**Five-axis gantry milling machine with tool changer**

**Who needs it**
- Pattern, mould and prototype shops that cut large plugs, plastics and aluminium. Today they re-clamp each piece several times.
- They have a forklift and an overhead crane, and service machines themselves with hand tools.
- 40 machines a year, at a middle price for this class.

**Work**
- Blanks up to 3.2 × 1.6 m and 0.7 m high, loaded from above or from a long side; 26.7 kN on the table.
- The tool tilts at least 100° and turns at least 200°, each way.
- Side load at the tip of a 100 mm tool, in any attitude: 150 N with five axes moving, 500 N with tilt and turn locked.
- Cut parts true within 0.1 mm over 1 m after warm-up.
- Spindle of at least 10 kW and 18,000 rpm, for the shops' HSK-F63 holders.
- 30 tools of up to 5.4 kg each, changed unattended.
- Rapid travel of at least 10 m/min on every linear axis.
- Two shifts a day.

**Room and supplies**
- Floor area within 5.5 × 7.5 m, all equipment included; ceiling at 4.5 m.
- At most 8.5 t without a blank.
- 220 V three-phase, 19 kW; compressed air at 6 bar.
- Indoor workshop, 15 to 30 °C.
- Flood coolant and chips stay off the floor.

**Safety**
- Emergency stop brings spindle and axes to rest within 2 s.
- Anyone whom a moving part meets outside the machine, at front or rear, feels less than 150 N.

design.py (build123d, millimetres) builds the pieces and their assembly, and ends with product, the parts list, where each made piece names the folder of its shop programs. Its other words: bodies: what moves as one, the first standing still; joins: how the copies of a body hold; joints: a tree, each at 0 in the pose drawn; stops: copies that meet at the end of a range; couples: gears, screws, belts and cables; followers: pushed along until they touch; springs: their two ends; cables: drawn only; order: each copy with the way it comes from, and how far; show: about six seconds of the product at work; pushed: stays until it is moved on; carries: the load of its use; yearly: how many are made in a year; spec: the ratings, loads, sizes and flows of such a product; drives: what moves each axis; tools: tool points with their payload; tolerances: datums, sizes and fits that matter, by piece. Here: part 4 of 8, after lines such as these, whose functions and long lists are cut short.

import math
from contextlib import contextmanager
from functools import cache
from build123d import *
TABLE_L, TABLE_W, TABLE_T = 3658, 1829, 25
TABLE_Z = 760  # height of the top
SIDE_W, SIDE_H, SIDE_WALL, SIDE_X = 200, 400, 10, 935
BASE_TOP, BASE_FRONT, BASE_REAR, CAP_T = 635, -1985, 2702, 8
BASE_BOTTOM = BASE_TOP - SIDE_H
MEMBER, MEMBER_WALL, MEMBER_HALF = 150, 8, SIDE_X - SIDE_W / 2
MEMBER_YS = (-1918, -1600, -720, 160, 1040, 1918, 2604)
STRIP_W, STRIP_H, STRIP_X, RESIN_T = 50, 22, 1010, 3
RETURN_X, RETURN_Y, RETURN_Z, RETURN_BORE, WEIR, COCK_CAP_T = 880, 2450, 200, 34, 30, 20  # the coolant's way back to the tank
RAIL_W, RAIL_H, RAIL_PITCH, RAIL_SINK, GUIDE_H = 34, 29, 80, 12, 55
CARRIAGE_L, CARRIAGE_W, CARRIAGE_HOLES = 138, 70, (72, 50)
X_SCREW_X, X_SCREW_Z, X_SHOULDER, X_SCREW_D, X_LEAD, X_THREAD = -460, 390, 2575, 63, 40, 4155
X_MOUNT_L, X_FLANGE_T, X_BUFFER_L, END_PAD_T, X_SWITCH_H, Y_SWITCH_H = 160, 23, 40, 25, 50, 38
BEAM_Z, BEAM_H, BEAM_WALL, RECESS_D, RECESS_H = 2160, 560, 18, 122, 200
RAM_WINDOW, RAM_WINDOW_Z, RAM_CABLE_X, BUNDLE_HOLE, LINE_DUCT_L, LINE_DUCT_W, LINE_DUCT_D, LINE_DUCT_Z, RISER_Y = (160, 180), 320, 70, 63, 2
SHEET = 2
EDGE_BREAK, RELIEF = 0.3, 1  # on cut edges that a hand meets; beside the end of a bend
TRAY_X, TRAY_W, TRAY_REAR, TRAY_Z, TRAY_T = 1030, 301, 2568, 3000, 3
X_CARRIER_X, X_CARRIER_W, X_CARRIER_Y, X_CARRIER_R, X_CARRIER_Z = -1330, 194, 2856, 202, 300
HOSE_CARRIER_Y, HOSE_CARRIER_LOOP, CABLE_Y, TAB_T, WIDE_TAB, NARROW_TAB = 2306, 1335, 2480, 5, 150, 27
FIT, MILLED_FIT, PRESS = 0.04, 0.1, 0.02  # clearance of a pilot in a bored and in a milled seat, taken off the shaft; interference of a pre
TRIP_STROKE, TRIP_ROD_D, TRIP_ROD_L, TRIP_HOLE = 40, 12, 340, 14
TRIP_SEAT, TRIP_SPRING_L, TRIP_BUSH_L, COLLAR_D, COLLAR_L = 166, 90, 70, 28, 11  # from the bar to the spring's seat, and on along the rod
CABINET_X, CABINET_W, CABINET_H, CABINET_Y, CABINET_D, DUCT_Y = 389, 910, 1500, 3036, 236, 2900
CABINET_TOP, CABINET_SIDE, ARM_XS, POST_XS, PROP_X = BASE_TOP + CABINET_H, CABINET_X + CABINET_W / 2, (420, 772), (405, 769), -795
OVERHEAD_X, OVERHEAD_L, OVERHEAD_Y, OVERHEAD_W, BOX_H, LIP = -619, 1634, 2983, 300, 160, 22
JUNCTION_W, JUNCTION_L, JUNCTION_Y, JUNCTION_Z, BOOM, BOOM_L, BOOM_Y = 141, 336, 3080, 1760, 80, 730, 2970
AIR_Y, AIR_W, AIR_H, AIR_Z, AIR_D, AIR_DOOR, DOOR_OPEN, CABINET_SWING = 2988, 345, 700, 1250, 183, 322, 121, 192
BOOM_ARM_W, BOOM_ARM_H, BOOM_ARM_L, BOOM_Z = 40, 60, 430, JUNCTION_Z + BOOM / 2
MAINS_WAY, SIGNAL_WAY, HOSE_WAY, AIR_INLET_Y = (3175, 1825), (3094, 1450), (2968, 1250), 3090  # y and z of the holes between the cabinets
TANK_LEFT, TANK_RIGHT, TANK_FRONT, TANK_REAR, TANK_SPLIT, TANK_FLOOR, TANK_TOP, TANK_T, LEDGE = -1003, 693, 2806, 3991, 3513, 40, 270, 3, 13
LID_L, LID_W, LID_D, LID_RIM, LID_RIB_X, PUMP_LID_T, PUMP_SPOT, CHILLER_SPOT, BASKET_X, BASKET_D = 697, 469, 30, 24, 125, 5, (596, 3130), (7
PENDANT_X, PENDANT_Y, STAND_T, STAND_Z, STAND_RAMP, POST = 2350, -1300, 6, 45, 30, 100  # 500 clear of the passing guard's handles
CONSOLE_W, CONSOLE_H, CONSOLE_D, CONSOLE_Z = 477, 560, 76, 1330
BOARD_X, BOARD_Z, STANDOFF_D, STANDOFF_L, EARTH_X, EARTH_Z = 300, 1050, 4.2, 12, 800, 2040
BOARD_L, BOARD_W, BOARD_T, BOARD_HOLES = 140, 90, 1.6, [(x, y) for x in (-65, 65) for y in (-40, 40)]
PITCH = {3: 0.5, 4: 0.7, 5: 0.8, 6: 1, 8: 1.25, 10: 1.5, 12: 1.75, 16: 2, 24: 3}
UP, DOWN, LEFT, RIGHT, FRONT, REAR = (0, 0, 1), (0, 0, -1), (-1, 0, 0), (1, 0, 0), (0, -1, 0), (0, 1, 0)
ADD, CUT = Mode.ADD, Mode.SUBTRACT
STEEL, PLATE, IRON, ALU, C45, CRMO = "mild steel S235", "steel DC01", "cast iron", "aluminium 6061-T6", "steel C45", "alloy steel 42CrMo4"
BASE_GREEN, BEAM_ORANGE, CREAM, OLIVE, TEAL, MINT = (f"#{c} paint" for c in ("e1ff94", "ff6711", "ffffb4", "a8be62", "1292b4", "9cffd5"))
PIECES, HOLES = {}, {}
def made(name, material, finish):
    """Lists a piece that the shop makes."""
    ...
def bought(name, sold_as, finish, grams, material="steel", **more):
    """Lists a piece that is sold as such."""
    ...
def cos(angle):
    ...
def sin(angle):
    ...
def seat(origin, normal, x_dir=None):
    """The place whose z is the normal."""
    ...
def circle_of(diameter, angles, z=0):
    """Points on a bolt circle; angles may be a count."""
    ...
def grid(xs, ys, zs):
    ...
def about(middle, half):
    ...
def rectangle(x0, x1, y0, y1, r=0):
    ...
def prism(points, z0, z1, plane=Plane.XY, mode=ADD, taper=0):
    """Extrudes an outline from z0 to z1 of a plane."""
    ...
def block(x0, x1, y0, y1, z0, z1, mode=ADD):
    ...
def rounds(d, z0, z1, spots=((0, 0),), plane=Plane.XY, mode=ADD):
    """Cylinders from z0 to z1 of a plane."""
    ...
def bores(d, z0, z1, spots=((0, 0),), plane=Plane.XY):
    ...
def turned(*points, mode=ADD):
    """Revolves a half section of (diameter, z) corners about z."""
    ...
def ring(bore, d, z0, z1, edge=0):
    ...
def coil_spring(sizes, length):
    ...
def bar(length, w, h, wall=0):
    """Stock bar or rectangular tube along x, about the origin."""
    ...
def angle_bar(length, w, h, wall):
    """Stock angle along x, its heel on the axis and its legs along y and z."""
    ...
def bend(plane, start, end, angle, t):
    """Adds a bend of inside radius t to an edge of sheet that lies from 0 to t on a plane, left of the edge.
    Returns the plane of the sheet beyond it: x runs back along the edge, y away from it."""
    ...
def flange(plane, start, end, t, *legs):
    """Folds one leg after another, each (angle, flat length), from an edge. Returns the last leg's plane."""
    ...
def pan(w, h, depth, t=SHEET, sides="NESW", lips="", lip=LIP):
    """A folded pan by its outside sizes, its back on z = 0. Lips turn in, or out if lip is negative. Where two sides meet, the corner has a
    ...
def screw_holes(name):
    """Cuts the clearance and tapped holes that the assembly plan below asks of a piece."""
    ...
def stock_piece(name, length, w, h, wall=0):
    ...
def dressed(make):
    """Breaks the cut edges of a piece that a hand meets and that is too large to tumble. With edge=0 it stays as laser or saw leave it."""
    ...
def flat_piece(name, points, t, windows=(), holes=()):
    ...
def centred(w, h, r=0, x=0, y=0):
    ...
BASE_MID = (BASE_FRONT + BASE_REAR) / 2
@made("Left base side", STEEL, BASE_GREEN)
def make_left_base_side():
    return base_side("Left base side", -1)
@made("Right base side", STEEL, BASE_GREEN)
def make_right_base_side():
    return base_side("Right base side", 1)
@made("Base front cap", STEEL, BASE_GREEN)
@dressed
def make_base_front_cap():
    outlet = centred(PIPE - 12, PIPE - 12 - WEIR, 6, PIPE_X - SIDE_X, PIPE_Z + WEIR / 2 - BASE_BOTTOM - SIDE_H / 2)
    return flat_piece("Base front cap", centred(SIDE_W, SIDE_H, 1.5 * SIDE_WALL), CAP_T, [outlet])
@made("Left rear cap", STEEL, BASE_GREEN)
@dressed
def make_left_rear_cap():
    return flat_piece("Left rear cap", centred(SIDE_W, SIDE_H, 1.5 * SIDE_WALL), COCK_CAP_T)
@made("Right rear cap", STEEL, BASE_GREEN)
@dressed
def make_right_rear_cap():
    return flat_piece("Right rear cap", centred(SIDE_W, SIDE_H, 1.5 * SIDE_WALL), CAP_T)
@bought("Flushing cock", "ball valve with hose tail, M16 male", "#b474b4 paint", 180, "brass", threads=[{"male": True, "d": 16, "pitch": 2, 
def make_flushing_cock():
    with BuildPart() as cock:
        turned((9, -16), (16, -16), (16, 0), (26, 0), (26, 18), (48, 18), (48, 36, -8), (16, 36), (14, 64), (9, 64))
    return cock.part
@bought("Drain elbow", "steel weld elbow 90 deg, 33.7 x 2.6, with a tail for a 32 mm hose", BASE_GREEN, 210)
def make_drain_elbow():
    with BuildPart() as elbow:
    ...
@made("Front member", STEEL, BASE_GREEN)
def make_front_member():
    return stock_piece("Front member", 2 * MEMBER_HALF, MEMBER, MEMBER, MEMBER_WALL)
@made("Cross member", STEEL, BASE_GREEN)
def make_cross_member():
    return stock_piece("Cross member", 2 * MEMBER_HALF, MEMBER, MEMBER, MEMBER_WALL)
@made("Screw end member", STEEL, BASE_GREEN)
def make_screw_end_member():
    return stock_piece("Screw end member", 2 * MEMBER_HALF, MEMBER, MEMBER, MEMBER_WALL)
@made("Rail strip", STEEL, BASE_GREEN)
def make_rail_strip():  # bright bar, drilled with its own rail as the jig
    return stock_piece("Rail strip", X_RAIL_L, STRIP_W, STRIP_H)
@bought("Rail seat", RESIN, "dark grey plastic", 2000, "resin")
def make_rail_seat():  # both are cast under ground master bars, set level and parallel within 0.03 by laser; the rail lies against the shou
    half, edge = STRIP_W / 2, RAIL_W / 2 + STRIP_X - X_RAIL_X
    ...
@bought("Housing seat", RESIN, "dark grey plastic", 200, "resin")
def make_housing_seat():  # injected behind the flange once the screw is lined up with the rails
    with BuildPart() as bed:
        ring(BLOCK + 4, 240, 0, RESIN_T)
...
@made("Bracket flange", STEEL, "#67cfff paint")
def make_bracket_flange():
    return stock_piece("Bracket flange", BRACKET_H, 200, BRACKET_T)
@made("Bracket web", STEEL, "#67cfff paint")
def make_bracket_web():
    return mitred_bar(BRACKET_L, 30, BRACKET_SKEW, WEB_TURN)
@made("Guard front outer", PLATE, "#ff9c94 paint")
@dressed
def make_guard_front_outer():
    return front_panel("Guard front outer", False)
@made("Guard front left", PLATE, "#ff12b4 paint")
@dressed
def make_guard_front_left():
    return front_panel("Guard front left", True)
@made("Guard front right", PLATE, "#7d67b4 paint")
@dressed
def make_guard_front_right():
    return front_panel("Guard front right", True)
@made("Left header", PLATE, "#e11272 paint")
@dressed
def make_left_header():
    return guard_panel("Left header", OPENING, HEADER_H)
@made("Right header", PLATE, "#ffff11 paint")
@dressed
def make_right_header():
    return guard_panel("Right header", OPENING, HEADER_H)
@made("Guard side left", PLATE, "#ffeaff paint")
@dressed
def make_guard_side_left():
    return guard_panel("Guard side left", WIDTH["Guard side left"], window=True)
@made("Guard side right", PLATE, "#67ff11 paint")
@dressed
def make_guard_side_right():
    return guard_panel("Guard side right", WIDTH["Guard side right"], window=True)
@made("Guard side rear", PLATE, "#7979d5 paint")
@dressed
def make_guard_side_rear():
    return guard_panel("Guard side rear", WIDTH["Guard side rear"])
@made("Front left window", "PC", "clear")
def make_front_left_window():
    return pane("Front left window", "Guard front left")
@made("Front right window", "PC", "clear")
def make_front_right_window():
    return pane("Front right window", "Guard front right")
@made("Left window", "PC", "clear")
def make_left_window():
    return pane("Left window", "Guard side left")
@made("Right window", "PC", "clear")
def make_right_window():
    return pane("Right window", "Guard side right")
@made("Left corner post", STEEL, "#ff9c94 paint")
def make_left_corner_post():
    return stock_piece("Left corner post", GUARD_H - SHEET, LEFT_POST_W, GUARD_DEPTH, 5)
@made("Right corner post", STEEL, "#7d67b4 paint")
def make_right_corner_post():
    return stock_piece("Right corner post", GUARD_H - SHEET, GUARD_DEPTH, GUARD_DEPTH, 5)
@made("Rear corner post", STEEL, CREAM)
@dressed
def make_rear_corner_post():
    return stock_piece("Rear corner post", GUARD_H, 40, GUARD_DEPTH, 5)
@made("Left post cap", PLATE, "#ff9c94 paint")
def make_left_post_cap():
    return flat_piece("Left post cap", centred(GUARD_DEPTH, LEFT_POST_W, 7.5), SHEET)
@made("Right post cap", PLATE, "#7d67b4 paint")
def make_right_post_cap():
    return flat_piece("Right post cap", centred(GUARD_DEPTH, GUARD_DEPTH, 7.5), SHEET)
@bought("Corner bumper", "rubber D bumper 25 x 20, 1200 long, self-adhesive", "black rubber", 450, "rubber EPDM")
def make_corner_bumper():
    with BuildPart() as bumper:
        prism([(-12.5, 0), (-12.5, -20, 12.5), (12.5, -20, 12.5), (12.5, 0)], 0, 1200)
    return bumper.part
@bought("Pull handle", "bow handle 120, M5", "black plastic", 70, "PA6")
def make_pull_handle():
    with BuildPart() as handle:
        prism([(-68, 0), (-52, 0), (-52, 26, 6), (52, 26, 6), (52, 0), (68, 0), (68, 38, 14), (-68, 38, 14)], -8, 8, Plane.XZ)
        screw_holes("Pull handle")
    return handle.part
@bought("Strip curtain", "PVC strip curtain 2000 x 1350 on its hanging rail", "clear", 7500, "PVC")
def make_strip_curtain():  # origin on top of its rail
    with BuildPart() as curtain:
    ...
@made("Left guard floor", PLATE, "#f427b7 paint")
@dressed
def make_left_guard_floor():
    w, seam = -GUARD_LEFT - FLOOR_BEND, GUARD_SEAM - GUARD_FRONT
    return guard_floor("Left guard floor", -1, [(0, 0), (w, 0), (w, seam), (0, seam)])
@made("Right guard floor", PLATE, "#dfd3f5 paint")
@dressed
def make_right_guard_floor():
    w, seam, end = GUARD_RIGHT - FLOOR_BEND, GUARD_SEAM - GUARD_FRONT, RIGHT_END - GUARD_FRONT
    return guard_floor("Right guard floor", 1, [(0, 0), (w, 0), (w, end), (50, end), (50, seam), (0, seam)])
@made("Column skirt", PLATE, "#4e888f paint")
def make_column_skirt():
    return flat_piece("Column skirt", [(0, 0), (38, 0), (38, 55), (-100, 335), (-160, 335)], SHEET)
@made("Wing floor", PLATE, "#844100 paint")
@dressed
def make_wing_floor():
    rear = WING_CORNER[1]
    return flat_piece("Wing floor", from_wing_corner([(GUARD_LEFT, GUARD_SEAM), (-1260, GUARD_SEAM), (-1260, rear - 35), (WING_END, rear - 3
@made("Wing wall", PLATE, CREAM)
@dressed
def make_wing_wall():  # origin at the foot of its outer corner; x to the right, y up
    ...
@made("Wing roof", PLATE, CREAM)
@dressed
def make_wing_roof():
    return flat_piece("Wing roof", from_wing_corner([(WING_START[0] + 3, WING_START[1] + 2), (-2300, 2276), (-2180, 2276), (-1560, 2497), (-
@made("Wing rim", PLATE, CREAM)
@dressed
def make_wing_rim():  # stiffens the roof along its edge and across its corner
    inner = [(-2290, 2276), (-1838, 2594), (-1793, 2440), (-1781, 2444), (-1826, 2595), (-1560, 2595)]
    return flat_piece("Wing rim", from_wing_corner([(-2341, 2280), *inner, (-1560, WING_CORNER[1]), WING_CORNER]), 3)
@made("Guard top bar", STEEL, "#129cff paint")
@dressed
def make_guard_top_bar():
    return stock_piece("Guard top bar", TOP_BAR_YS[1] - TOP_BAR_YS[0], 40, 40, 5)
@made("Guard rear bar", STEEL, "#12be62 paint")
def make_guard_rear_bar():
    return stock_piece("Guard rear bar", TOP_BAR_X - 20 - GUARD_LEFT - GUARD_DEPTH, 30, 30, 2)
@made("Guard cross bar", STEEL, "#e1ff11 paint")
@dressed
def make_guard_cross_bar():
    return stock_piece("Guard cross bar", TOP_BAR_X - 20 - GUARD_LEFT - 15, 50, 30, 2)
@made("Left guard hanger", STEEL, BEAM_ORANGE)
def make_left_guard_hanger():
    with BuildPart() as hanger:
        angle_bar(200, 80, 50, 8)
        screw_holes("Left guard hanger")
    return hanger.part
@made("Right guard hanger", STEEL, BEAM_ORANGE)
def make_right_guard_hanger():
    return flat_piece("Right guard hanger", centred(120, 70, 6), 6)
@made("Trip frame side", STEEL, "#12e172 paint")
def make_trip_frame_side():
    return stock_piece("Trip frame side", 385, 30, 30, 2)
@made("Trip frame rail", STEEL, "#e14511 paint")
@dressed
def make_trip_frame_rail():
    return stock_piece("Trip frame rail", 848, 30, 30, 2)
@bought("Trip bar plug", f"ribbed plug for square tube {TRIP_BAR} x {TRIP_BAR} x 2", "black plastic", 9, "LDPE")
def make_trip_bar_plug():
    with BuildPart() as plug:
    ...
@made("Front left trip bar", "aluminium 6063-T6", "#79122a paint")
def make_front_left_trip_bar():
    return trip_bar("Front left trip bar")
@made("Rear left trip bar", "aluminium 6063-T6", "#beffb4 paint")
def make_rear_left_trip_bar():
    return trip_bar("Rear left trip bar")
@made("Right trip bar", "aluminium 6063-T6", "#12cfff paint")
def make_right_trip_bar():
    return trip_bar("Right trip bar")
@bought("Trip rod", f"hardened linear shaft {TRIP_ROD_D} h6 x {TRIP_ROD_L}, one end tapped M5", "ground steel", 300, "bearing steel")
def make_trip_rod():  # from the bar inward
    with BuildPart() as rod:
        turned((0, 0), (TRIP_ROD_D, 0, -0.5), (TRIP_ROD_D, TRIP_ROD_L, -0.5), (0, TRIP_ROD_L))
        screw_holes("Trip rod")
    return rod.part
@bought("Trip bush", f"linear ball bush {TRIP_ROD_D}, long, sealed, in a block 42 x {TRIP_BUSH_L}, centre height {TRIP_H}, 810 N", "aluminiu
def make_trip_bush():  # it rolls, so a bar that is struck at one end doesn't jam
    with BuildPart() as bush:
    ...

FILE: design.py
@bought("Trip collar", f"clamp collar {TRIP_ROD_D} x {COLLAR_D} x {COLLAR_L}", "blackened steel", 40)
def make_trip_collar():
    with BuildPart() as collar:
        ring(TRIP_ROD_D, COLLAR_D, 0, COLLAR_L, 0.5)
        block(-0.8, 0.8, 0, COLLAR_D, 0, COLLAR_L, CUT)
    return collar.part


TRIP_SPRING = (1.3, 18, 13, 120)  # wire, outside, coils, free length: two hold a bar out with 29 N, and 67 N push it home


@made("Trip sleeve", STEEL, "zinc steel")
def make_trip_sleeve():  # seats the spring and ends the stroke; the switch sees its flange
    with BuildPart() as sleeve:
        turned((0, -COLLAR_L), (COLLAR_D, -COLLAR_L, -0.5), (COLLAR_D, 0), (15, 0), (15, TRIP_SPRING_L - TRIP_STROKE, -0.3), (0, TRIP_SPRING_L - TRIP_STROKE))
        bores(TRIP_ROD_D + 0.03, -COLLAR_L, TRIP_SPRING_L)
        bores(5, 0, COLLAR_D, [(0, -COLLAR_L / 2)], Plane.YZ)  # M5
    return sleeve.part


@made("Trip spring", "spring steel", "bright steel")
def make_trip_spring():
    return coil_spring(TRIP_SPRING, TRIP_SPRING_L)


@bought("Trip switch", "inductive safety switch, block 40 x 26 x 26 with tapped back, range 4 at its end face, two channels in series, PL e, 24 V", "yellow plastic", 60, "PBT")
def make_trip_switch():  # closed only while it sees the sleeve's flange, so a pushed bar, a lost sleeve and a cut lead all stop the machine
    return proximity_switch("Trip switch")


# ======================================================================== cabinets
ARM_START, POST_H = MEMBER_YS[-1] + MEMBER / 2, 1300


@made("Cabinet arm", STEEL, BASE_GREEN)
@dressed
def make_cabinet_arm():
    return stock_piece("Cabinet arm", CABINET_Y + CABINET_D - ARM_START, 120, MEMBER, 6)


@made("Cabinet post", STEEL, "#002e1f paint")
def make_cabinet_post():
    return stock_piece("Cabinet post", POST_H, POST, 90, 8)


@made("Cabinet post cap", PLATE, "#002e1f paint")
def make_cabinet_post_cap():
    return flat_piece("Cabinet post cap", centred(90, POST, 12), SHEET)


@made("Prop arm", STEEL, "#127972 paint")
@dressed
def make_prop_arm():
    return stock_piece("Prop arm", OVERHEAD_Y + 50 - ARM_START, 50, 100, 4)


@made("Prop post", STEEL, "#127972 paint")
def make_prop_post():
    return stock_piece("Prop post", CABINET_TOP - 6 - BASE_TOP + 20, 80, 40, 4)


@made("Prop plate", STEEL, "#127972 paint")
def make_prop_plate():
    return flat_piece("Prop plate", centred(120, 200, 8), 6)


ISOLATOR_SPOT, ROOF_HOLES = (-330, 560), [(8, 3217), (720, 3206)]
CABLE_WINDOW = (60, 1950, 160, 70)  # x, z and size of the way from the cabinet into the duct
CARRIER_WINDOW_Y = X_CARRIER_Y + X_CARRIER_REACH - CABLE_WINDOW[3] / 2 - 5
DOOR_GAP, DOOR_SEAL_T, VENT_ZS = 2, 3, (790, 1940)
DOOR_W, DOOR_H, LATCH_SPOTS, DOOR_EARTH = CABINET_W - 2, CABINET_H - 4, grid(-330, about(0, CABINET_H / 2 - 55), 0), (380, 655)


def cable_window(x=0, y=0, more=0):
    return centred(CABLE_WINDOW[2] + 2 * more, CABLE_WINDOW[3] + 2 * more, 12 + more, x, y)


def window_lining(bore):
    with BuildPart() as lining:
        prism(cable_window(), -SHEET, 0)
        for z in (0, -2 * SHEET):
            prism(cable_window(more=4), z, z + SHEET)
        prism(cable_window(more=bore), -2 * SHEET, SHEET, mode=CUT)
    return lining.part


@bought("Edge trim", "rubber edge trim for 2 mm sheet, 440 long", "black rubber", 20, "rubber EPDM", flexible=True)
def make_edge_trim():  # laid round a cable window
    return window_lining(-2)


@bought("Cable seal", "split cable entry 160 x 70 with soft lips that close round the cables, IP54", "black rubber", 45, "rubber EPDM", flexible=True)
def make_cable_seal():  # keeps mist and a hose's leak out of the cabinet; its lips are drawn pushed open
    return window_lining(-8)


# Grommets: hole, bore, panel, outside, grams
GROMMETS = {"Grommet 20": (20, 15, TRAY_T, 25, 2), "Grommet 25": (25, 19, SHEET, 31, 3), "Grommet 40": (40, 32, SHEET, 48, 7), "Grommet 63": (BUNDLE_HOLE, 54, TRAY_T, 73, 15)}
for name, (d, bore, t, _, grams) in GROMMETS.items():
    bought(name, f"easy-fit rubber grommet with a tapered back lip, hole {d}, bore {bore}, panel {t}", "black rubber", grams, "rubber", flexible=True)


@cache
def make_grommet(name):
    d, bore, t, outside, _ = GROMMETS[name]
    with BuildPart() as grommet:
        turned((bore, 2, 0.5), (outside, 2, 0.8), (outside, 0), (d, 0), (d, -t), (1.15 * d, -t), (d, -t - 2), (bore, -t - 2, 0.5))
    return grommet.part


DUCT_COVER_XS, DUCT_COVER_YS = (216, 519, 822), (2917, 2944, 2995, 3022)


@made("Duct cover", PLATE, "#be3c11 paint")
@dressed
def make_duct_cover():  # over the hand holes through which the cables are drawn in
    return flat_piece("Duct cover", centred(DUCT_COVER_XS[2] - DUCT_COVER_XS[0] + 24, CABINET_Y - DUCT_Y - 4, 3), SHEET)


@made("Cable duct", PLATE, "#be3c11 paint")
@dressed
def make_cable_duct():  # x to the left, y up, open toward the cabinet
    with BuildPart() as duct:
        pan(CABINET_W - 18, CABINET_H, CABINET_Y - DUCT_Y)
        prism(cable_window(CABINET_X - CABLE_WINDOW[0], -70, 6), CABINET_H / 2 - SHEET, CABINET_H / 2, Plane((0, 0, 0), RIGHT, REAR), CUT)
        for a, b in zip(DUCT_COVER_XS, DUCT_COVER_XS[1:]):
            prism(centred(220, 80, 12, CABINET_X - (a + b) / 2, -70), CABINET_H / 2 - SHEET, CABINET_H / 2, Plane((0, 0, 0), RIGHT, REAR), CUT)
        prism(cable_window(CABINET_X - CABLE_WINDOW[0], 70), CABINET_H / 2 - SHEET, CABINET_H / 2, Plane.XZ, CUT)
        side, middle = 9 - CABINET_W / 2, BASE_TOP + CABINET_H / 2
        bores(40, side, side + SHEET, [(HOSE_WAY[1] - middle, HOSE_WAY[0] - DUCT_Y)], Plane.YZ)
        prism(rectangle(*about(JUNCTION_Z - BOOM_ARM_H / 2 - middle, BOOM_ARM_H / 2 + 2), BOOM_Y - BOOM_ARM_W / 2 - 2 - DUCT_Y, 200, 3), side, side + SHEET, Plane.YZ, CUT)  # for the boom's arm
        screw_holes("Cable duct")
    return duct.part


@made("Control cabinet", PLATE, OLIVE)
def make_control_cabinet():  # back, roof and floor in one; x to the left, y up
    x, z = CABLE_WINDOW[:2]
    with BuildPart() as cabinet:
        pan(CABINET_W - 2 * SHEET, CABINET_H, CABINET_D - DOOR_GAP, sides="NS", lips="NS")
        prism(cable_window(CABINET_X - x, z - BASE_TOP - CABINET_H / 2), 0, SHEET, mode=CUT)
        for d, (hole_x, hole_y) in zip((PANEL_HOLE, 25), ROOF_HOLES):
            bores(d, CABINET_H / 2 - SHEET, CABINET_H / 2, [(CABINET_X - hole_x, CABINET_Y - hole_y)], Plane((0, 0, 0), RIGHT, REAR))
        bores(STANDOFF_D, 0, SHEET, [(CABINET_X - BOARD_X + x, BOARD_Z - BASE_TOP - CABINET_H / 2 + y) for x, y in BOARD_HOLES])
        bores(6, 0, SHEET, [(CABINET_X - EARTH_X, EARTH_Z - BASE_TOP - CABINET_H / 2)])
        screw_holes("Control cabinet")
    return cabinet.part


@made("Cabinet left side", PLATE, OLIVE)
@dressed
def make_cabinet_left_side():
    vents = [centred(108, 8, 3, 0, z + 20 * (k - 2.5) - BASE_TOP - CABINET_H / 2) for k in range(6) for z in VENT_ZS]  # each group is covered by a filter
    return flat_piece("Cabinet left side", centred(CABINET_D, CABINET_H, 4), SHEET, vents)


@made("Cabinet right side", PLATE, OLIVE)
@dressed
def make_cabinet_right_side():
    holes = [(d, y - CABINET_Y - CABINET_D / 2, z - BASE_TOP - CABINET_H / 2) for d, (y, z) in ((52, MAINS_WAY), (35, SIGNAL_WAY))]  # clear of the grommets next door
    return flat_piece("Cabinet right side", centred(CABINET_D, CABINET_H, 4), SHEET, holes=holes)


@made("Door lip", PLATE, OLIVE)
def make_door_lip():  # carries the door's seal along a side
    return flat_piece("Door lip", centred(LIP - SHEET, CABINET_H - 2 * LIP), SHEET)


@bought("Door seal", f"self-adhesive EPDM foam strip 15 x {DOOR_SEAL_T}, closed cell, 4.8 m", "black rubber", 40, "foam")
def make_door_seal():  # the door squeezes it by a third
    return flat_piece("Door seal", centred(CABINET_W - 12, CABINET_H - 12), DOOR_SEAL_T, [centred(CABINET_W - 42, CABINET_H - 42)])


@made("Cabinet door", PLATE, OLIVE)
@dressed
def make_cabinet_door():
    with BuildPart() as door:
        pan(DOOR_W, DOOR_H, 20, sides="NSW")
        bores(PANEL_HOLE, 0, SHEET, [ISOLATOR_SPOT, *LATCH_SPOTS])
        bores(6, 0, SHEET, [DOOR_EARTH])
        screw_holes("Cabinet door")
    return door.part


@made("Resistor hood", PLATE, OLIVE)
@dressed
def make_resistor_hood():
    with BuildPart() as hood:
        pan(256, 226, BOX_H, lips="EW", lip=-LIP)
        with Locations(*[(22 * k - 88, 0, 85) for k in range(9)]):
            Box(8, 240, 90, mode=CUT)
        screw_holes("Resistor hood")
    return hood.part


@made("Overhead cabinet", PLATE, "#5f1272 paint")
@dressed
def make_overhead_cabinet():
    with BuildPart() as box:
        pan(OVERHEAD_L, OVERHEAD_W, BOX_H, lips="NS")
        prism(cable_window(CABLE_WINDOW[0] - OVERHEAD_X, DUCT_Y + 70 - OVERHEAD_Y), 0, SHEET, mode=CUT)
        prism(cable_window(X_CARRIER_X - OVERHEAD_X, CARRIER_WINDOW_Y - OVERHEAD_Y), 0, SHEET, mode=CUT)
        screw_holes("Overhead cabinet")
    return box.part


@made("Overhead lid", PLATE, "#5f1272 paint")
@dressed
def make_overhead_lid():
    return flat_piece("Overhead lid", centred(OVERHEAD_L, OVERHEAD_W, 3), SHEET)


@made("Carrier hanger", STEEL, "#5f1272 paint")
def make_carrier_hanger():
    with BuildPart() as hanger:
        angle_bar(X_CARRIER_W, 40, 70, 5)
        screw_holes("Carrier hanger")
    return hanger.part


@made("Junction box", PLATE, "#45794d paint")
@dressed
def make_junction_box():
    with BuildPart() as box:
        pan(JUNCTION_W, JUNCTION_L, 120, lips="NS")
        bores(40, -JUNCTION_W / 2, SHEET - JUNCTION_W / 2, [(MAINS_WAY[0] - JUNCTION_Y, MAINS_WAY[1] - JUNCTION_Z)], Plane.YZ)
        bores(40, JUNCTION_W / 2 - SHEET, JUNCTION_W / 2, [(BOOM_Y - JUNCTION_Y, BOOM_Z - JUNCTION_Z)], Plane.YZ)
        screw_holes("Junction box")
    return box.part


@made("Junction lid", PLATE, "#45794d paint")
@dressed
def make_junction_lid():
    return flat_piece("Junction lid", centred(JUNCTION_W, JUNCTION_L, 3), SHEET)


@made("Junction grip", STEEL, "#11860e paint")
def make_junction_grip():
    return stock_piece("Junction grip", 74, 40, 20, 2)


BOOM_FOOT_T = BOOM_Y - BOOM_ARM_W / 2 - DUCT_Y - SHEET


@made("Boom foot", STEEL, MINT)
def make_boom_foot():  # screwed to a cabinet post, it carries the supply ducts
    return stock_piece("Boom foot", BOOM_FOOT_T, 80, 120)


@made("Boom arm", STEEL, MINT)
@dressed
def make_boom_arm():
    return stock_piece("Boom arm", BOOM_ARM_L, BOOM_ARM_W, BOOM_ARM_H, 4)


SUPPLY_LS, HAND_HOLE_D, HAND_HOLE_X = {"Inner": BOOM_L - 14, "Outer": BOOM_L + 14}, 40, 280


def supply_duct(which):
    with BuildPart() as duct:
        bar(SUPPLY_LS[which], BOOM, BOOM, 2)
        bores(HAND_HOLE_D, 0, BOOM / 2, grid(about(0, HAND_HOLE_X), 0, 0))  # under the lid, to draw the mains cable in
        screw_holes(f"{which} supply duct")
    return duct.part


@made("Inner supply duct", STEEL, MINT)
def make_inner_supply_duct():
    return supply_duct("Inner")


@made("Outer supply duct", STEEL, "#1267b4 paint")
@dressed
def make_outer_supply_duct():
    return supply_duct("Outer")


@made("Inner duct lid", PLATE, MINT)
@dressed
def make_inner_duct_lid():
    return flat_piece("Inner duct lid", centred(SUPPLY_LS["Inner"] - 4, BOOM - 6, 3), SHEET)


@made("Outer duct lid", PLATE, "#1267b4 paint")
@dressed
def make_outer_duct_lid():
    return flat_piece("Outer duct lid", centred(SUPPLY_LS["Outer"] - 4, BOOM - 6, 3), SHEET)


@made("Air cabinet", PLATE, CREAM)
@dressed
def make_air_cabinet():  # x toward the rear, y up
    with BuildPart() as box:
        pan(AIR_W, AIR_H, AIR_D, lips="W", lip=40)
        for d, (y, z) in ((25, SIGNAL_WAY), (40, HOSE_WAY)):
            bores(d, 0, SHEET, [(y - AIR_Y, z - AIR_Z)])
        bores(PANEL_HOLE, AIR_H / 2 - SHEET, AIR_H / 2, [(AIR_INLET_Y - AIR_Y, AIR_D / 2)], Plane.XZ)
        screw_holes("Air cabinet")
    return box.part


@made("Air cabinet door", PLATE, "#7912d5 paint")
@dressed
def make_air_cabinet_door():  # from its hinge line
    return flat_piece("Air cabinet door", rectangle(8, AIR_DOOR, -AIR_H / 2, AIR_H / 2, 4), 3)


HINGE = "steel flag hinge 60, friction pin"


@bought("Hinge pin leaf", HINGE, "zinc steel", 50)
def make_hinge_pin_leaf():
    with BuildPart() as leaf:
        rounds(12, -30, 0)
        rounds(6, 0, 25)
        block(-45, 0, -6, -3, -30, 0)
        screw_holes("Hinge pin leaf")
    return leaf.part


@bought("Hinge door leaf", HINGE, "zinc steel", 45)
def make_hinge_door_leaf():
    with BuildPart() as leaf:
        rounds(12, 0, 30)
        block(0, 60, 0, 3, 0, 30)
        bores(6.1, 0, 26)
        screw_holes("Hinge door leaf")
    return leaf.part

# Units on the cabinets' walls: what is sold, colour, grams, width, height, depth
UNITS = {"Spindle drive": ("vector spindle drive 15 kW, 3 x 230 V, 50 A, with a 325 V DC bus fused at 63 A, stop input and safe torque off", "dark grey paint", 14000, 260, 400, 200),
         "Servo amplifier": ("servo amplifier 325 V DC, 30 A, 60 A peak, with brake output, stop input and safe torque off", "grey paint", 2600, 80, 260, 190),
         "Motion controller": ("CNC processor, 8 axes, Ethernet, USB, 24 V 2 A", "bright steel", 2200, 240, 180, 70),
         "Power supply": ("enclosed power supply 24 V 360 W, 15 A", "aluminium", 900, 115, 215, 50),
         "Contactor": ("contactor 3-pole 65 A, 24 V coil, with mirror contact", "grey plastic", 900, 55, 120, 120),
         "Safety relay": ("safety relay 24 V, two inputs of two channels, instant outputs and outputs delayed by 1.5 s", "yellow plastic", 350, 45, 100, 115),
         "Main breaker": ("main circuit breaker and isolator 3-pole 63 A, with door shaft", "black plastic", 1100, 80, 130, 90),
         "Supply breaker": ("miniature circuit breaker 2-pole C6", "white plastic", 250, 36, 85, 75),
         "Chiller breaker": ("miniature circuit breaker 2-pole C10", "white plastic", 250, 36, 85, 75),
         "Pump starter": ("motor starter 2.5 to 4 A: protective breaker and contactor, 24 V coil", "grey plastic", 650, 45, 110, 100),
         "Mains terminal": ("mains inlet terminal block, 3 x 220 V and earth, 63 A", "grey plastic", 400, 60, 80, 50),
         "Cabinet fan": ("filter fan 24 V 9 W, 150 m3/h, IP54", "black plastic", 500, 120, 120, 60),
         "Outlet filter": ("outlet filter 120 x 120, IP54", "grey plastic", 120, 120, 120, 20),
         "Braking resistor": ("braking resistor 6 ohm, 2 kW, in a cage", "aluminium", 2800, 80, 150, 100),
         "Valve island": ("air filter, regulator, pressure switch and four 5/2 solenoid valves, 24 V DC", "aluminium", 2100, 140, 200, 110),
         "Grease pump": ("grease pump 24 V with level switch and manifold", "white plastic", 2600, 120, 220, 120),
         "Spindle chiller": ("water cooler for spindles, 1.5 kW, 4 l/min, 230 V", "grey paint", 21000, 230, 380, 280),
         "Coolant pump": ("immersion coolant pump 0.75 kW, 3 x 230 V, stem 200, with strainer", "dark grey paint", 11000, 150, 150, 260),
         "Screen": ("colour touch screen 15 in, 24 V", "black glass", 2400, 330, 230, 8),
         "Keypad": ("CNC keypad, 24 V", "dark grey plastic", 900, 300, 190, 10),
         "Remote jog handle": ("remote jog handle with enabling switch", "#846cc8 plastic", 450, 60, 70, 60)}
for name, (sold_as, finish, grams, *_) in UNITS.items():
    bought(name, sold_as, finish, grams)
EAR, EAR_T, TERMINALS = 22, 3, {1: 145, -1: 100}  # depth of the power terminals on top of a drive and under it


@cache
def make_unit(name):
    """A case with a mounting ear above and below, and its row of keyed sockets."""
    w, h, depth = UNITS[name][3:]
    with BuildPart() as unit:
        prism(centred(w, h, 3), 0, depth)
        block(-min(w, 60) / 2, min(w, 60) / 2, -h / 2 - EAR, h / 2 + EAR, 0, EAR_T)
        if name == "Main breaker":
            rounds(8, depth, CABINET_D - 8)
        if name in ("Spindle drive", "Servo amplifier"):
            with Locations(*[(0, s * h / 2, z) for s, z in TERMINALS.items()]):
                Box(w - 12, 24, 36, mode=CUT)
        if name == "Coolant pump":
            rounds(90, -200, 0)
        if name == "Keypad":
            with Locations((0, 0, depth)), GridLocations(28, 28, 10, 6):
                Box(22, 22, 4)
        elif depth > 20:
            with Locations((0, h / 2 - 18, depth)), GridLocations(24, 1, max(w // 40, 1), 1):
                Box(16, 12, 12, mode=CUT)
        screw_holes(name)
    return unit.part


@made("IO board", "FR4", "green")
def make_io_board():
    with BuildPart() as board:
        prism(centred(BOARD_L, BOARD_W), 0, BOARD_T)
        bores(3.2, 0, BOARD_T, BOARD_HOLES)
    return board.part

PIECES["Handle magnet"] = {"bought": "MAGNET 20x4"}


@cache
def make_handle_magnet():
    with BuildPart() as magnet:
        rounds(20, 0, 4)
    return magnet.part


PIECES["Board standoff"] = {"bought": "STANDOFF M3x12"}


@cache
def make_board_standoff():
    with BuildPart() as standoff:
        ring(3, STANDOFF_D, 0, STANDOFF_L)
    return standoff.part


@bought("Earth stud", "press-in earth stud M6 with ring lug, toothed lock washer and nut", "brass", 9, "brass")
def make_earth_stud():
    with BuildPart() as stud:
        rounds(6 + PRESS, -SHEET, 16)
        rounds(13, 0, 3)
        prism([p[:2] for p in circle_of(10 / cos(30), 6)], 3, 8)
    return stud.part


@bought("Earth bolt", "earthing bolt M6 x 9 with ring lug and toothed lock washer", "brass", 9, "brass", threads=fine_thread(True, 6, 0, -9, 1))
def make_earth_bolt():
    with BuildPart() as bolt:
        turned((0, -9), (6, -9), (6, 0), (13, 0), (13, 3), (0, 3))
        prism([p[:2] for p in circle_of(10 / cos(30), 6)], 3, 7)
    return bolt.part


PIECES["Nyloc nut M5"] = {"bought": "ISO7040 M5"}


@cache
def make_nyloc_nut_m5():
    across, thread, high = 8, 4.7, 6.2
    with BuildPart() as nut:
        prism([p[:2] for p in circle_of(across / cos(30), range(0, 360, 60))], 0, thread)
        turned((0, 0), (across / cos(30), 0, -0.6), (across / cos(30), thread, -0.6), (0, thread), mode=Mode.INTERSECT)
        turned((0, thread), (7.5, thread), (7.5, high, -0.55), (0, high))
        bores(5, 0, high)
    return nut.part


GLAND = "nylon dome gland M12 x 1.5 with lock nut, cable 4 to 6.5 mm"


@bought("Cable gland", GLAND, "grey plastic", 4, "PA6", threads=fine_thread(True, 12, 0, -8))
def make_cable_gland():
    with BuildPart() as gland:
        turned((0, -8), (12, -8), (12, 5), (15, 6), (15, 21, 3), (0, 21))
        prism([p[:2] for p in circle_of(15 / cos(30), 6)], 0, 5)
        bores(6.5, -8, 21)
    return gland.part


@bought("Gland nut", GLAND, "grey plastic", 1, "PA6", threads=fine_thread(False, 12, 0, 5))
def make_gland_nut():
    with BuildPart() as nut:
        prism([p[:2] for p in circle_of(18 / cos(30), 6)], 0, 5)
        bores(12, 0, 5)
    return nut.part


GLAND_R = 30


@bought("Elbow gland", "swept elbow cable gland M20 x 1.5, cable 7 to 13 mm, nylon, IP68", "grey plastic", 20, "PA6", threads=fine_thread(True, 20, 0, 9))
def make_elbow_gland():  # grips a cable under the pendant's base
    with BuildPart() as gland:
        turned((0, -3), (27, -3), (27, 0), (20, 0), (20, 9), (0, 9))
        bores(13, 0, 9)
        for d, mode in ((19, ADD), (13, CUT)):
            revolve(Face(Wire.make_circle(d / 2)), Axis((-GLAND_R, 0, 0), REAR), 90, mode=mode)
        rounds(22, -GLAND_R - 18, -GLAND_R, [(0, -GLAND_R)], Plane.YZ)
        bores(10.5, -GLAND_R - 18, -GLAND_R, [(0, -GLAND_R)], Plane.YZ)
    return gland.part


PANEL_HOLE, PANEL_THREAD = 22.5, fine_thread(True, 22, 0, -12)


def panel_unit(points, stem, bore=None):
    """A unit that a nut clamps in a 22 mm panel hole, its face on z = 0; bore: diameter and depth from behind."""
    with BuildPart() as unit:
        turned((0, -stem), (20, -stem), (20, -12), (22, -12), (22, 0), *points)
        if bore:
            bores(bore[0], -stem, bore[1] - stem)
    return unit.part


@bought("Panel nut", "ring nut M22 x 1.5", "black plastic", 3, "PA6", threads=fine_thread(False, 22, 0, 6))
def make_panel_nut():
    return lock_nut(22, 30, 6)


@bought("Emergency stop", "compact emergency stop for a 22 mm hole, one-piece, pull release, 2 NC", "#c0281e plastic", 70, "PA6", threads=PANEL_THREAD)
def make_emergency_stop():
    return panel_unit([(30, 0), (30, 12), (20, 12), (20, 20), (40, 20), (40, 32, 6), (0, 32)], 45)


@bought("Jog wheel", "hand wheel encoder 100 pulses, 60 mm", "aluminium", 190, "aluminium", threads=PANEL_THREAD)
def make_jog_wheel():
    return panel_unit([(62, 0), (62, 6), (56, 6), (56, 26, 3), (0, 26)], 30)


@bought("Beacon", "LED beacon 24 V, 45 mm", "#e9bdff plastic", 90, "PC", threads=PANEL_THREAD)
def make_beacon():
    return panel_unit([(45, 0), (45, 75, 10), (0, 75)], 20)


@bought("Isolator handle", "door handle of the isolator, lockable", "#c0281e plastic", 80, "PA6", threads=PANEL_THREAD)
def make_isolator_handle():
    return panel_unit([(64, 0), (64, 8), (36, 8), (30, 30, 4), (0, 30)], 16, (9, 10))


@bought("Air inlet", "bulkhead air coupling, bore 9, 10 bar", "brass", 70, "brass", threads=PANEL_THREAD)
def make_air_inlet():
    return panel_unit([(28, 0), (28, 6), (14, 6), (14, 26, -1), (0, 26)], 20, (9, 46))


LATCH = "quarter-turn cabinet latch for a 22 mm hole, double-bit key, cranked cam 45"


@bought("Latch barrel", LATCH, "chrome", 30, "zinc", threads=PANEL_THREAD)
def make_latch_barrel():
    return panel_unit([(28, 0), (28, 4, -1), (0, 4)], 18, (12.1, 22))


@bought("Latch cam", LATCH, "zinc steel", 40)
def make_latch_cam():  # a quarter turn brings it behind a lip of sheet
    grip = 2 * SHEET + DOOR_GAP
    with BuildPart() as cam:
        rounds(12, -18.2, 3)
        prism([(-9, -21.2), (23, -21.2), (23, -grip - 3), (45, -grip - 3), (45, -grip), (20, -grip), (20, -18.2), (-9, -18.2)], -9, 9, Plane.XZ)
        block(-4, 4, -1.5, 1.5, -2, 3, CUT)
    return cam.part


@bought("Roof vent", "cabinet vent plug 55", OLIVE, 40, "PA6", threads=PANEL_THREAD)
def make_roof_vent():
    return panel_unit([(55, 0), (55, 18, 5), (0, 18)], 14)


# ======================================================================== coolant tank; origin on the floor, under the table's centre
TANK_L, TANK_W, TANK_H = TANK_RIGHT - TANK_LEFT, TANK_REAR - TANK_FRONT, TANK_TOP - TANK_FLOOR


@made("Tank trough", PLATE, CREAM)
@dressed
def make_tank_trough():
    with BuildPart() as trough:
        pan(TANK_L, TANK_W - 2 * TANK_T, TANK_H, TANK_T, "EW", "EW", -LEDGE - TANK_T)
        screw_holes("Tank trough")
    return trough.part


SPOUT_XS, SPOUT_Y, SPOUT_D, SPOUT_L = about(BASKET_X, 45), TANK_FRONT - 38, 32, 70


def tank_wall(ledge, spouts=()):
    with BuildPart() as wall:
        half, top = TANK_L / 2 - TANK_T - 2, TANK_H / 2 - 2 * TANK_T
        prism(rectangle(-TANK_L / 2, TANK_L / 2, -TANK_H / 2, top), 0, TANK_T)
        flange(Plane.XY, (half, top), (-half, top), TANK_T, (90, ledge))
        for s in (-1, 1):
            block(s * half, s * TANK_L, top - RELIEF, top, 0, TANK_T, CUT)
        for x in spouts:
            bores(SPOUT_D + 0.3, 0, TANK_T, [(TANK_LEFT + TANK_L / 2 - x, RETURN_Z - TANK_FLOOR - TANK_H / 2)])
    return wall.part


@made("Tank front wall", PLATE, CREAM)
@dressed
def make_tank_front_wall():
    return tank_wall(24, SPOUT_XS)


@made("Tank rear wall", PLATE, CREAM)
@dressed
def make_tank_rear_wall():
    return tank_wall(14)


@made("Return spout", STEEL, CREAM)
def make_return_spout():  # for a 32 mm hose; it pours into the chip basket
    with BuildPart() as spout:
        ring(SPOUT_D - 4, SPOUT_D, 0, SPOUT_L)
    return spout.part


@made("Tank baffle", STEEL, CREAM)
def make_tank_baffle():
    return stock_piece("Tank baffle", TANK_L - 2 * TANK_T, 60, 40, 5)


@made("Tank skid", STEEL, CREAM)
@dressed
def make_tank_skid():
    return stock_piece("Tank skid", TANK_W - 100, 60, TANK_FLOOR, 3)


DIVIDER_X, DIVIDER_L, DIVIDER_H = -701, TANK_SPLIT - TANK_FRONT - 67, TANK_H - 2 * TANK_T


@made("Tank divider", PLATE, "#c8f010 paint")
def make_tank_divider():  # stills the coolant beside the chip basket; x to the rear, y up
    with BuildPart() as divider:
        pan(DIVIDER_L, DIVIDER_H, 28, sides="N")
        for x in (38, 168, 298):
            prism(centred(35, 10, 2, x, -17), DIVIDER_H / 2 - SHEET, DIVIDER_H / 2, Plane((0, 0, 0), RIGHT, REAR), CUT)
    return divider.part


def ribbed_lid(name):  # sunk into the tank, and carried by its rim
    with BuildPart() as lid:
        pan(LID_L - 2 * (LID_RIM - SHEET), LID_W - 2 * (LID_RIM - SHEET), LID_D, lips="NESW", lip=-LID_RIM)
        screw_holes(name)
    return lid.part


@made("Left tank lid", PLATE, "#ea9411 paint")
@dressed
def make_left_tank_lid():
    return ribbed_lid("Left tank lid")


@made("Right tank lid", PLATE, "#ffbedd paint")
@dressed
def make_right_tank_lid():
    return ribbed_lid("Right tank lid")


@made("Lid rib", STEEL, "#f8b942 paint")
def make_lid_rib():
    return stock_piece("Lid rib", LID_W - 69, 22, 12)


@made("Corner rib", STEEL, "#f8b942 paint")
def make_corner_rib():
    return stock_piece("Corner rib", 150, 22, 12)


@made("Middle tank lid", PLATE, "#457966 paint")
@dressed
def make_middle_tank_lid():
    hook = [(-42, 40), (46, 40), (46, 165), (28, 165), (28, 95), (-4, 95), (-4, 165), (-42, 165)]
    return flat_piece("Middle tank lid", centred(TANK_L - 2 * LID_L - 2, LID_W, 3), SHEET, [hook, centred(88, 36, 4, 2, -76), centred(26, 44, 4, -82, 178)])


FRONT_LID = (-215, TANK_RIGHT)


@made("Pump lid", PLATE, "#122c72 paint")
@dressed
def make_pump_lid():
    return flat_piece("Pump lid", rectangle(0, FRONT_LID[1] - FRONT_LID[0], 0, TANK_SPLIT - TANK_FRONT - 6, 3), PUMP_LID_T, [centred(88, 124, 4, 652, 584)],
                      [(36, 36, 350), (96, PUMP_SPOT[0] - FRONT_LID[0], PUMP_SPOT[1] - TANK_FRONT)])


BASKET_W, BASKET_L = 400, TANK_SPLIT - TANK_FRONT - 72


@made("Chip basket", PLATE, "#9cffb4 paint")
@dressed
def make_chip_basket():
    with BuildPart() as basket:
        pan(BASKET_W + 40, BASKET_L, BASKET_D, lips="NS", lip=-32)
        prism(centred(140, 44, 8, 0, RETURN_Z - TANK_TOP + BASKET_D - SHEET - 4), BASKET_L / 2 - SHEET, BASKET_L / 2, Plane.XZ, CUT)  # before the return spouts
        with GridLocations(60, 90, 5, 6):
            Box(8, 60, 10, mode=CUT)
    return basket.part


@bought("Filter mat", "coolant filter cassette 325 x 560 x 30", "#e11272 plastic", 900, "PP")
def make_filter_mat():
    with BuildPart() as mat:
        prism(centred(325, 560, 6), 0, 30)
    return mat.part


@made("Left ledge cover", PLATE, "#e1e172 paint")
@dressed
def make_left_ledge_cover():
    return flat_piece("Left ledge cover", centred(LEDGE - 8, TANK_W, 3), SHEET)


@made("Rear ledge cover", PLATE, "#ffbedd paint")
@dressed
def make_rear_ledge_cover():
    return flat_piece("Rear ledge cover", centred(LEDGE - 8, 440, 3), SHEET)


@made("Front ledge cover", PLATE, "#beffff paint")
@dressed
def make_front_ledge_cover():
    return flat_piece("Front ledge cover", centred(LEDGE - 8, TANK_W - 440, 3), SHEET)


HANDLE_YS, HANDLE_X, HANDLE_Z = (3248, 3549), -1260, TANK_TOP + 32


@made("Handle cheek", PLATE, "#e1e172 paint")
def make_handle_cheek():  # from the handle's axis
    return flat_piece("Handle cheek", [(-35, -30, 10), (245, -30), (245, 30), (-35, 30, 10)], 3, holes=[(35.3, 0, 0)])


@made("Tank handle", STEEL, "#0ef4cd paint")
def make_tank_handle():
    with BuildPart() as handle:
        ring(31, 35, 0, 540)
    return handle.part


@bought("Tube plug", "ribbed plug for tube 35 x 2", "black plastic", 6, "LDPE")
def make_tube_plug():
    with BuildPart() as plug:
        turned((0, -14), (31 + 2 * PRESS, -14, -1), (31 + 2 * PRESS, 0), (35, 0), (35, 3, 1.5), (0, 3))
    return plug.part


def handle_box(name):
    with BuildPart() as box:
        pan(104, HANDLE_YS[1] - HANDLE_YS[0] - 3, 58, sides="EW")
    return box.part


@made("Outer handle box", PLATE, "#ffff94 paint")
@dressed
def make_outer_handle_box():
    return handle_box("Outer handle box")


@made("Inner handle box", PLATE, "#1279d5 paint")
@dressed
def make_inner_handle_box():
    return handle_box("Inner handle box")


# ======================================================================== pendant; origin under its post
RAMP_START, RAMP_RUN, RAMP_W, LOBE_W, LOBE_L = 300, 70, 176, 140, 140
LOBE_Z = STAND_Z + RAMP_RUN * sin(STAND_RAMP) + 3 * STAND_T * (1 - cos(STAND_RAMP))
CASTOR_R = 440


GLAND_SPOTS = grid((-42, 42), 0, 0)  # under the post


@made("Pendant base", STEEL, MINT)
@dressed
def make_pendant_base():  # its four lobes point along x and y
    corner, side = RAMP_START, RAMP_W / 2
    with BuildPart() as base:
        quarter = [(corner, -side), (corner, side), (corner - 12, side), (side + 46, side + 46, 270), (side, corner - 12)]
        prism([(p[0] * cos(a) - p[1] * sin(a), p[0] * sin(a) + p[1] * cos(a), *p[2:]) for a in range(0, 360, 90) for p in quarter], 0, STAND_T)
        for a in range(0, 360, 90):
            step = (RAMP_W - LOBE_W) / 2
            ramp = bend(Plane.XY.rotated((0, 0, a)), (corner, -side), (corner, side), STAND_RAMP, STAND_T)
            flank = [(0, 0), (0, 4, 20), (step, RAMP_RUN - 4, 20), (step, RAMP_RUN)]  # the taper keeps out of both bends
            prism([(RAMP_W - p[0], *p[1:]) for p in flank] + flank[::-1], 0, STAND_T, ramp)
            lobe = bend(ramp, (RAMP_W - step, RAMP_RUN), (step, RAMP_RUN), -STAND_RAMP, STAND_T)
            prism([(0, 0), (LOBE_W, 0), (LOBE_W, LOBE_L, LOBE_W / 2), (0, LOBE_L, LOBE_W / 2)], 0, STAND_T, lobe)
        bores(20, 0, STAND_T, GLAND_SPOTS)  # M20 x 1.5
        screw_holes("Pendant base")
    return base.part


@bought("Castor", "swivel castor 63 x 24, bolt hole M10, total brake, 60 kg", "dark grey plastic", 330)
def make_castor():  # origin on its top face; wheel and swivel are braked and drawn as one
    wheel, trail = 63, 42
    with BuildPart() as castor:
        rounds(48, -20, 0)
        for s in (-1, 1):
            prism([(-20, -20), (24, -20), (trail + 10, wheel / 2 - LOBE_Z - 8), (trail - 10, wheel / 2 - LOBE_Z - 8)], s * 12, s * 15, Plane.XZ)
        rounds(wheel + 1, -12, 12, [(trail, wheel / 2 - LOBE_Z)], Plane.XZ)
        block(0, 2 * trail, -20, 20, -LOBE_Z - 1, -LOBE_Z, CUT)  # the tyre gives under load
        screw_holes("Castor")
    return castor.part


POST_TOP, BEACON_X = CONSOLE_Z + 150, -193


@made("Pendant post", STEEL, CREAM)
def make_pendant_post():
    with BuildPart() as post:
        bar(POST_TOP - STAND_Z - STAND_T, POST, POST, 6)
        bores(35, POST / 2 - 6, POST / 2, [(CONSOLE_Z - (POST_TOP + STAND_Z + STAND_T) / 2, 0)])
        screw_holes("Pendant post")
    return post.part


@made("Pendant post cap", PLATE, CREAM)
def make_pendant_post_cap():
    return flat_piece("Pendant post cap", centred(POST, POST, 9), SHEET)


@made("Console case", PLATE, "#e9bdff paint")
@dressed
def make_console_case():
    with BuildPart() as case:
        pan(CONSOLE_W, CONSOLE_H, CONSOLE_D, lips="EW")
        bores(25, 0, SHEET)
        bores(PANEL_HOLE, CONSOLE_H / 2 - SHEET, CONSOLE_H / 2, [(BEACON_X, -CONSOLE_D / 2)], Plane((0, 0, 0), RIGHT, REAR))
        screw_holes("Console case")
    return case.part


STOP_SPOT, JOG_SPOT, LEAD_SPOT = (-180, 60), (-175, -90), (-185, -160)


@made("Console face", PLATE, "dark grey paint")
@dressed
def make_console_face():
    return flat_piece("Console face", centred(CONSOLE_W, CONSOLE_H, 3), SHEET, [centred(60, 30, 4, 40, y) for y in (135, -120)], [(PANEL_HOLE, *STOP_SPOT), (PANEL_HOLE, *JOG_SPOT), (12.2, *LEAD_SPOT)])


@made("Console tray", PLATE, "#124572 paint")
@dressed
def make_console_tray():  # a tool rack; origin at its rear edge
    half = 205
    with BuildPart() as tray:
        prism(rectangle(-half, half, -128, -2 * SHEET), 0, SHEET)
        flange(Plane.XY, (half, -2 * SHEET), (-half, -2 * SHEET), SHEET, (90, 30))
        flange(Plane.XY, (-half, -128), (half, -128), SHEET, (90, 14))
        for x, w in ((-150, 12), (-115, 14), (-88, 14), (-60, 16), (-14, 24), (32, 24)):
            prism(centred(w, 46, 5, x, -92), 0, SHEET, mode=CUT)
        screw_holes("Console tray")
    return tray.part


@bought("Tool cup", "plastic cup 78 x 90", "#eaeade plastic", 60, "PP")
def make_tool_cup():
    with BuildPart() as cup:
        turned((0, 0), (66, 0), (78, 90), (74, 90), (62, 3), (0, 3))
        screw_holes("Tool cup")
    return cup.part


# ======================================================================== assembly plan: where each copy sits, what holds it, and in which order it goes on
AT, WHERE, BODIES, BODY_OF, JOINS, SCREWS, STEPS, REAMED_TOGETHER = {}, {}, {"base": []}, {}, [], {}, [[]], []
WORLD = Location()


def spot(frame, point=(0, 0, 0)):
    return [round(v, 3) for v in (frame * Pos(*point)).position]


def heading(frame, way):
    return [round(v, 6) for v in (frame * Pos(*way)).position - frame.position]


def place(name, body, *places):
    """Places copies of a piece on a body and returns their names."""
    copies = []
    for location in places:
        AT.setdefault(name, []).append(location)
        copies.append(f"{name}-{len(AT[name])}")
        WHERE[copies[-1]], BODY_OF[copies[-1]] = location, body
    BODIES.setdefault(body, []).extend(copies)
    return copies


def step(copies, way=UP, travel=200, frame=WORLD, **more):
    """One step of the order; way may be a list of moves from the place outward."""
    route = {"path": [heading(frame, move) for move in way]} if isinstance(way, list) else {"from": heading(frame, way), "travel": travel}
    STEPS[-1].append({"put": copies, **route, **more})


def join(kind, copy, *others):
    JOINS.extend([copy, other, kind] for other in others)


def fit(name, body, location, way=UP, travel=200, frame=WORLD, **joins):
    """Places one copy as a step of its own; weld=[...], press=[...] and the like name what it is joined to."""
    copy, = place(name, body, frame * location)
    step([copy], way, travel, frame)
    for kind, others in joins.items():
        join(kind, copy, *([others] if isinstance(others, str) else others))
    return copy


def pour(name, location, *on):
    """Resin or sealant that sets in its place."""
    copies = place(name, BODY_OF[on[0]], location)
    STEPS[-1].append({"put": copies, "in_place": "poured"})
    join("glue", copies[0], *on)
    return copies[0]


@contextmanager
def bench(name, way=UP, travel=200, frame=WORLD):
    """What is fitted inside is built aside, and then goes on as one."""
    STEPS.append([])
    yield
    steps = STEPS.pop()
    STEPS[-1].append({"group": name, "steps": steps})
    step([f"@{name}"], way, travel, frame)


def hole(copy, location, kind, d, length, grip=0, sink=0):
    name, local = copy.rsplit("-", 1)[0], WHERE[copy].inverse() * location
    key = (kind, d, *(round(v, 1) + 0.0 for v in spot(local) + heading(local, UP)))
    if key not in HOLES.setdefault(name, {}):
        HOLES[name][key] = (local, (kind, d, length, grip, sink))
        if kind == "tapped" and "grams" in PIECES[name]:
            PIECES[name].setdefault("threads", []).append({"male": False, "d": d, "pitch": PITCH[d], "from": spot(local, (0, 0, -grip)), "to": spot(local, (0, 0, -length - 1.5 * PITCH[d]))})


def bolts(screw, through, into, points, way, grip, frame=WORLD, sink=0, path=None, **more):
    """Screws whose heads bear at the points and look along way: clearance holes through some copies, threads in another."""
    (kind, d, length), tapped = screw, isinstance(into, str)
    body, size = BODY_OF[into if tapped else into[0]], f"{d}x{length}" if kind == "Sheet" else f"M{d}x{length}"
    name = f"{kind} screw {size}" + ", thread lock" * (kind != "Sheet")  # each size is stocked once, with a locking patch to DIN 267-28
    SCREWS[name], PIECES[name] = screw, {"bought": {"Cap": "ISO4762 ", "Button": "ISO7380 ", "Set": "ISO4026 ", "Sheet": "TAPPING "}[kind] + size}
    seats = [frame * seat(point, way) for point in points]
    for location in seats:
        for copy in [through] if isinstance(through, str) else through:
            hole(copy, location, "clear", d, length, grip, sink)
        if tapped:
            hole(into, location, "tapped", d, length, grip)
    copies = place(name, body, *seats)
    step(copies, path or way, length + sink + 10, frame, **more)
    return copies


def dowel(through, into, point, grip, way=DOWN):
    """A dowel from below, up to a point of the joint face and beyond. Its hole is reamed through both pieces once they are set square and screwed down."""
    hole(through, Pos(*point), "reamed", DOWEL_D, grip + 2)
    hole(into, Pos(*point) * FLIP, "reamed", DOWEL_D, DOWEL_L - grip + 3)
    fit("Dowel", BODY_OF[into], Pos(*point) * Pos(0, 0, -grip), way, DOWEL_L + 10, press=[through, into])
    if (pair := [copy.rsplit("-", 1)[0] for copy in (through, into)]) not in REAMED_TOGETHER:
        REAMED_TOGETHER.append(pair)


def bolts_and_nuts(length, through, points, way, grip, frame=WORLD):
    """M5 screws right through thin copies, with lock nuts behind."""
    bolts(button(5, length), through, through, points, way, grip, frame)
    step(place("Nyloc nut M5", BODY_OF[through[0]], *[frame * seat(point, way) * Pos(0, 0, -grip) * FLIP for point in points]), tuple(-v for v in way), 15, frame)


def cap(d, length):
    return "Cap", d, length


def button(d, length):
    return "Button", d, length


TAPPER, LONG_TAPPER = ("Sheet", 4.8, 9.5), ("Sheet", 4.8, 16)
ALONG_Y, FLIP, SIDES = Rot(0, 0, 90), Rot(180, 0, 0), {-1: "Left", 1: "Right"}


def unit_step(frame, way, travel, *parts):
    """The parts of one bought unit, each (name, body, place), go on together."""
    copies = [place(name, body, frame * location)[0] for name, body, location in parts]
    step(copies, way, travel, frame)
    return copies


def bearing(name, frame, z, shaft, housing, way=UP, travel=200, pressed=(True, True)):
    rings = unit_step(frame, way, travel, *[(f"{name} {ring} ring", BODY_OF[holder], Pos(0, 0, z)) for ring, holder in (("inner", shaft), ("outer", housing))])
    for ring, holder, tight in zip(rings, (shaft, housing), pressed):
        if tight:
            join("press", ring, holder)
    return rings


def guide(axis, length, frame, seat_copy, mover, stations, resin=()):
    """A rail with its carriages on it; their screws go in between the carriages, which slide aside."""
    rail_copy, *carriages = unit_step(frame, UP, 200, (f"{axis} rail", BODY_OF[seat_copy], WORLD), *[(f"{axis} carriage", mover, Pos(x, 0, 0)) for x in stations])
    covered = [p for p in rail_spots(length) if any(abs(p[0] - x) < CARRIAGE_L / 2 + 8 for x in stations)]
    aside = {copy: heading(frame, (-math.copysign(CARRIAGE_L + 20, stations[1]), 0, 0)) for copy in carriages}
    through, grip = [rail_copy, *resin], RAIL_H - RAIL_SINK + RESIN_T * len(resin)
    bolts(cap(8, 30), through, seat_copy, [p for p in rail_spots(length) if p not in covered], UP, grip, frame, RAIL_SINK)
    bolts(cap(8, 30), through, seat_copy, covered, UP, grip, frame, RAIL_SINK, aside=aside)
    return carriages


def carriage_bolts(carriages, plate, grip):
    for copy in carriages:
        bolts(cap(8, grip + 10), plate, copy, grid(about(0, CARRIAGE_HOLES[0] / 2), about(0, CARRIAGE_HOLES[1] / 2), GUIDE_H + grip), UP, grip, WHERE[copy])


def home_switch(location, on, length, spacers=()):
    switch = fit("Home switch", BODY_OF[on], WORLD, frame=location, travel=40)
    bolts(cap(4, length), [switch, *spacers], on, grid((-12, 12), 0, 22), UP, 22 + Y_SWITCH_H * len(spacers), location, 4)


def mount_unit(name, location, wall, travel=300, screw=TAPPER):
    unit = fit(name, BODY_OF[wall], WORLD, UP, travel, location)
    ears = about(0, (UNITS[name][4] + EAR) / 2)
    if screw:
        bolts(screw, unit, wall, grid(0, ears, EAR_T), UP, EAR_T, location)
    else:  # no point may stand out of this wall
        bolts_and_nuts(12, [wall, unit], grid(0, ears, -SHEET), DOWN, SHEET + EAR_T, location)


def mount_in_panel(name, location, body="base", nut="Panel nut"):
    unit = fit(name, body, WORLD, UP, 80, location)
    fit(nut, body, Pos(0, 0, -SHEET) * FLIP, DOWN, 48, location)
    return unit


def line_hole(name, location, body="base"):
    """A grommet or an edge trim, squeezed into a hole from the side that its z points to."""
    fit(name, body, WORLD, UP, 20, location)


def clamp_tab(carrier, location, on, length, width="Wide", through=(), sheet=0, way=UP):
    """Clamps one end of a cable carrier to a face; the other end's clamp travels with its axis. On sheet the screws take nuts."""
    clamp = fit(f"{width} carrier clamp", BODY_OF[on], WORLD, UP, 22, location, clamp=[carrier] * (BODY_OF[carrier] == BODY_OF[on]))
    heads = grid(about(0, (WIDE_TAB if width == "Wide" else NARROW_TAB) / 2 + 10), 0, 2 * TAB_T if way == UP else -sheet)
    if sheet:
        bolts_and_nuts(length, [clamp, on], heads, way, 2 * TAB_T + sheet, location)
    else:
        bolts(button(5, length), [clamp, *through], on, heads, UP, 2 * TAB_T + 3 * len(through), location)


def earth_bolt(location, on):
    hole(on, location, "tapped", 6, BEAM_WALL if BODY_OF[on] != "base" else 9)  # the castings are tapped right through
    return fit("Earth bolt", BODY_OF[on], WORLD, UP, 25, location)


# ---- base weldment, feet and X guides
X_SCREW = seat((X_SCREW_X, X_SHOULDER, X_SCREW_Z), FRONT)
X_SERVO = X_SCREW * Pos(0, 0, -X_MOUNT_L)
SIDE_Z, MEMBER_Z, BEARER_TOP = BASE_BOTTOM + SIDE_H / 2, BASE_TOP - MEMBER / 2, TABLE_Z - TABLE_T
base_sides = {-1: fit("Left base side", "base", Pos(-SIDE_X, BASE_MID, SIDE_Z) * ALONG_Y)}
members = [fit(name, "base", Pos(0, y, MEMBER_Z), weld=base_sides[-1]) for name, y in zip(["Front member", "Screw end member"] + 5 * ["Cross member"], MEMBER_YS)]
base_sides[1] = fit("Right base side", "base", Pos(SIDE_X, BASE_MID, SIDE_Z) * ALONG_Y, RIGHT, weld=members)
motor_plate = fit("X motor plate", "base", X_SCREW * Pos(0, 0, X_FLANGE_T + RESIN_T - X_MOUNT_L), REAR, weld=members[-1])
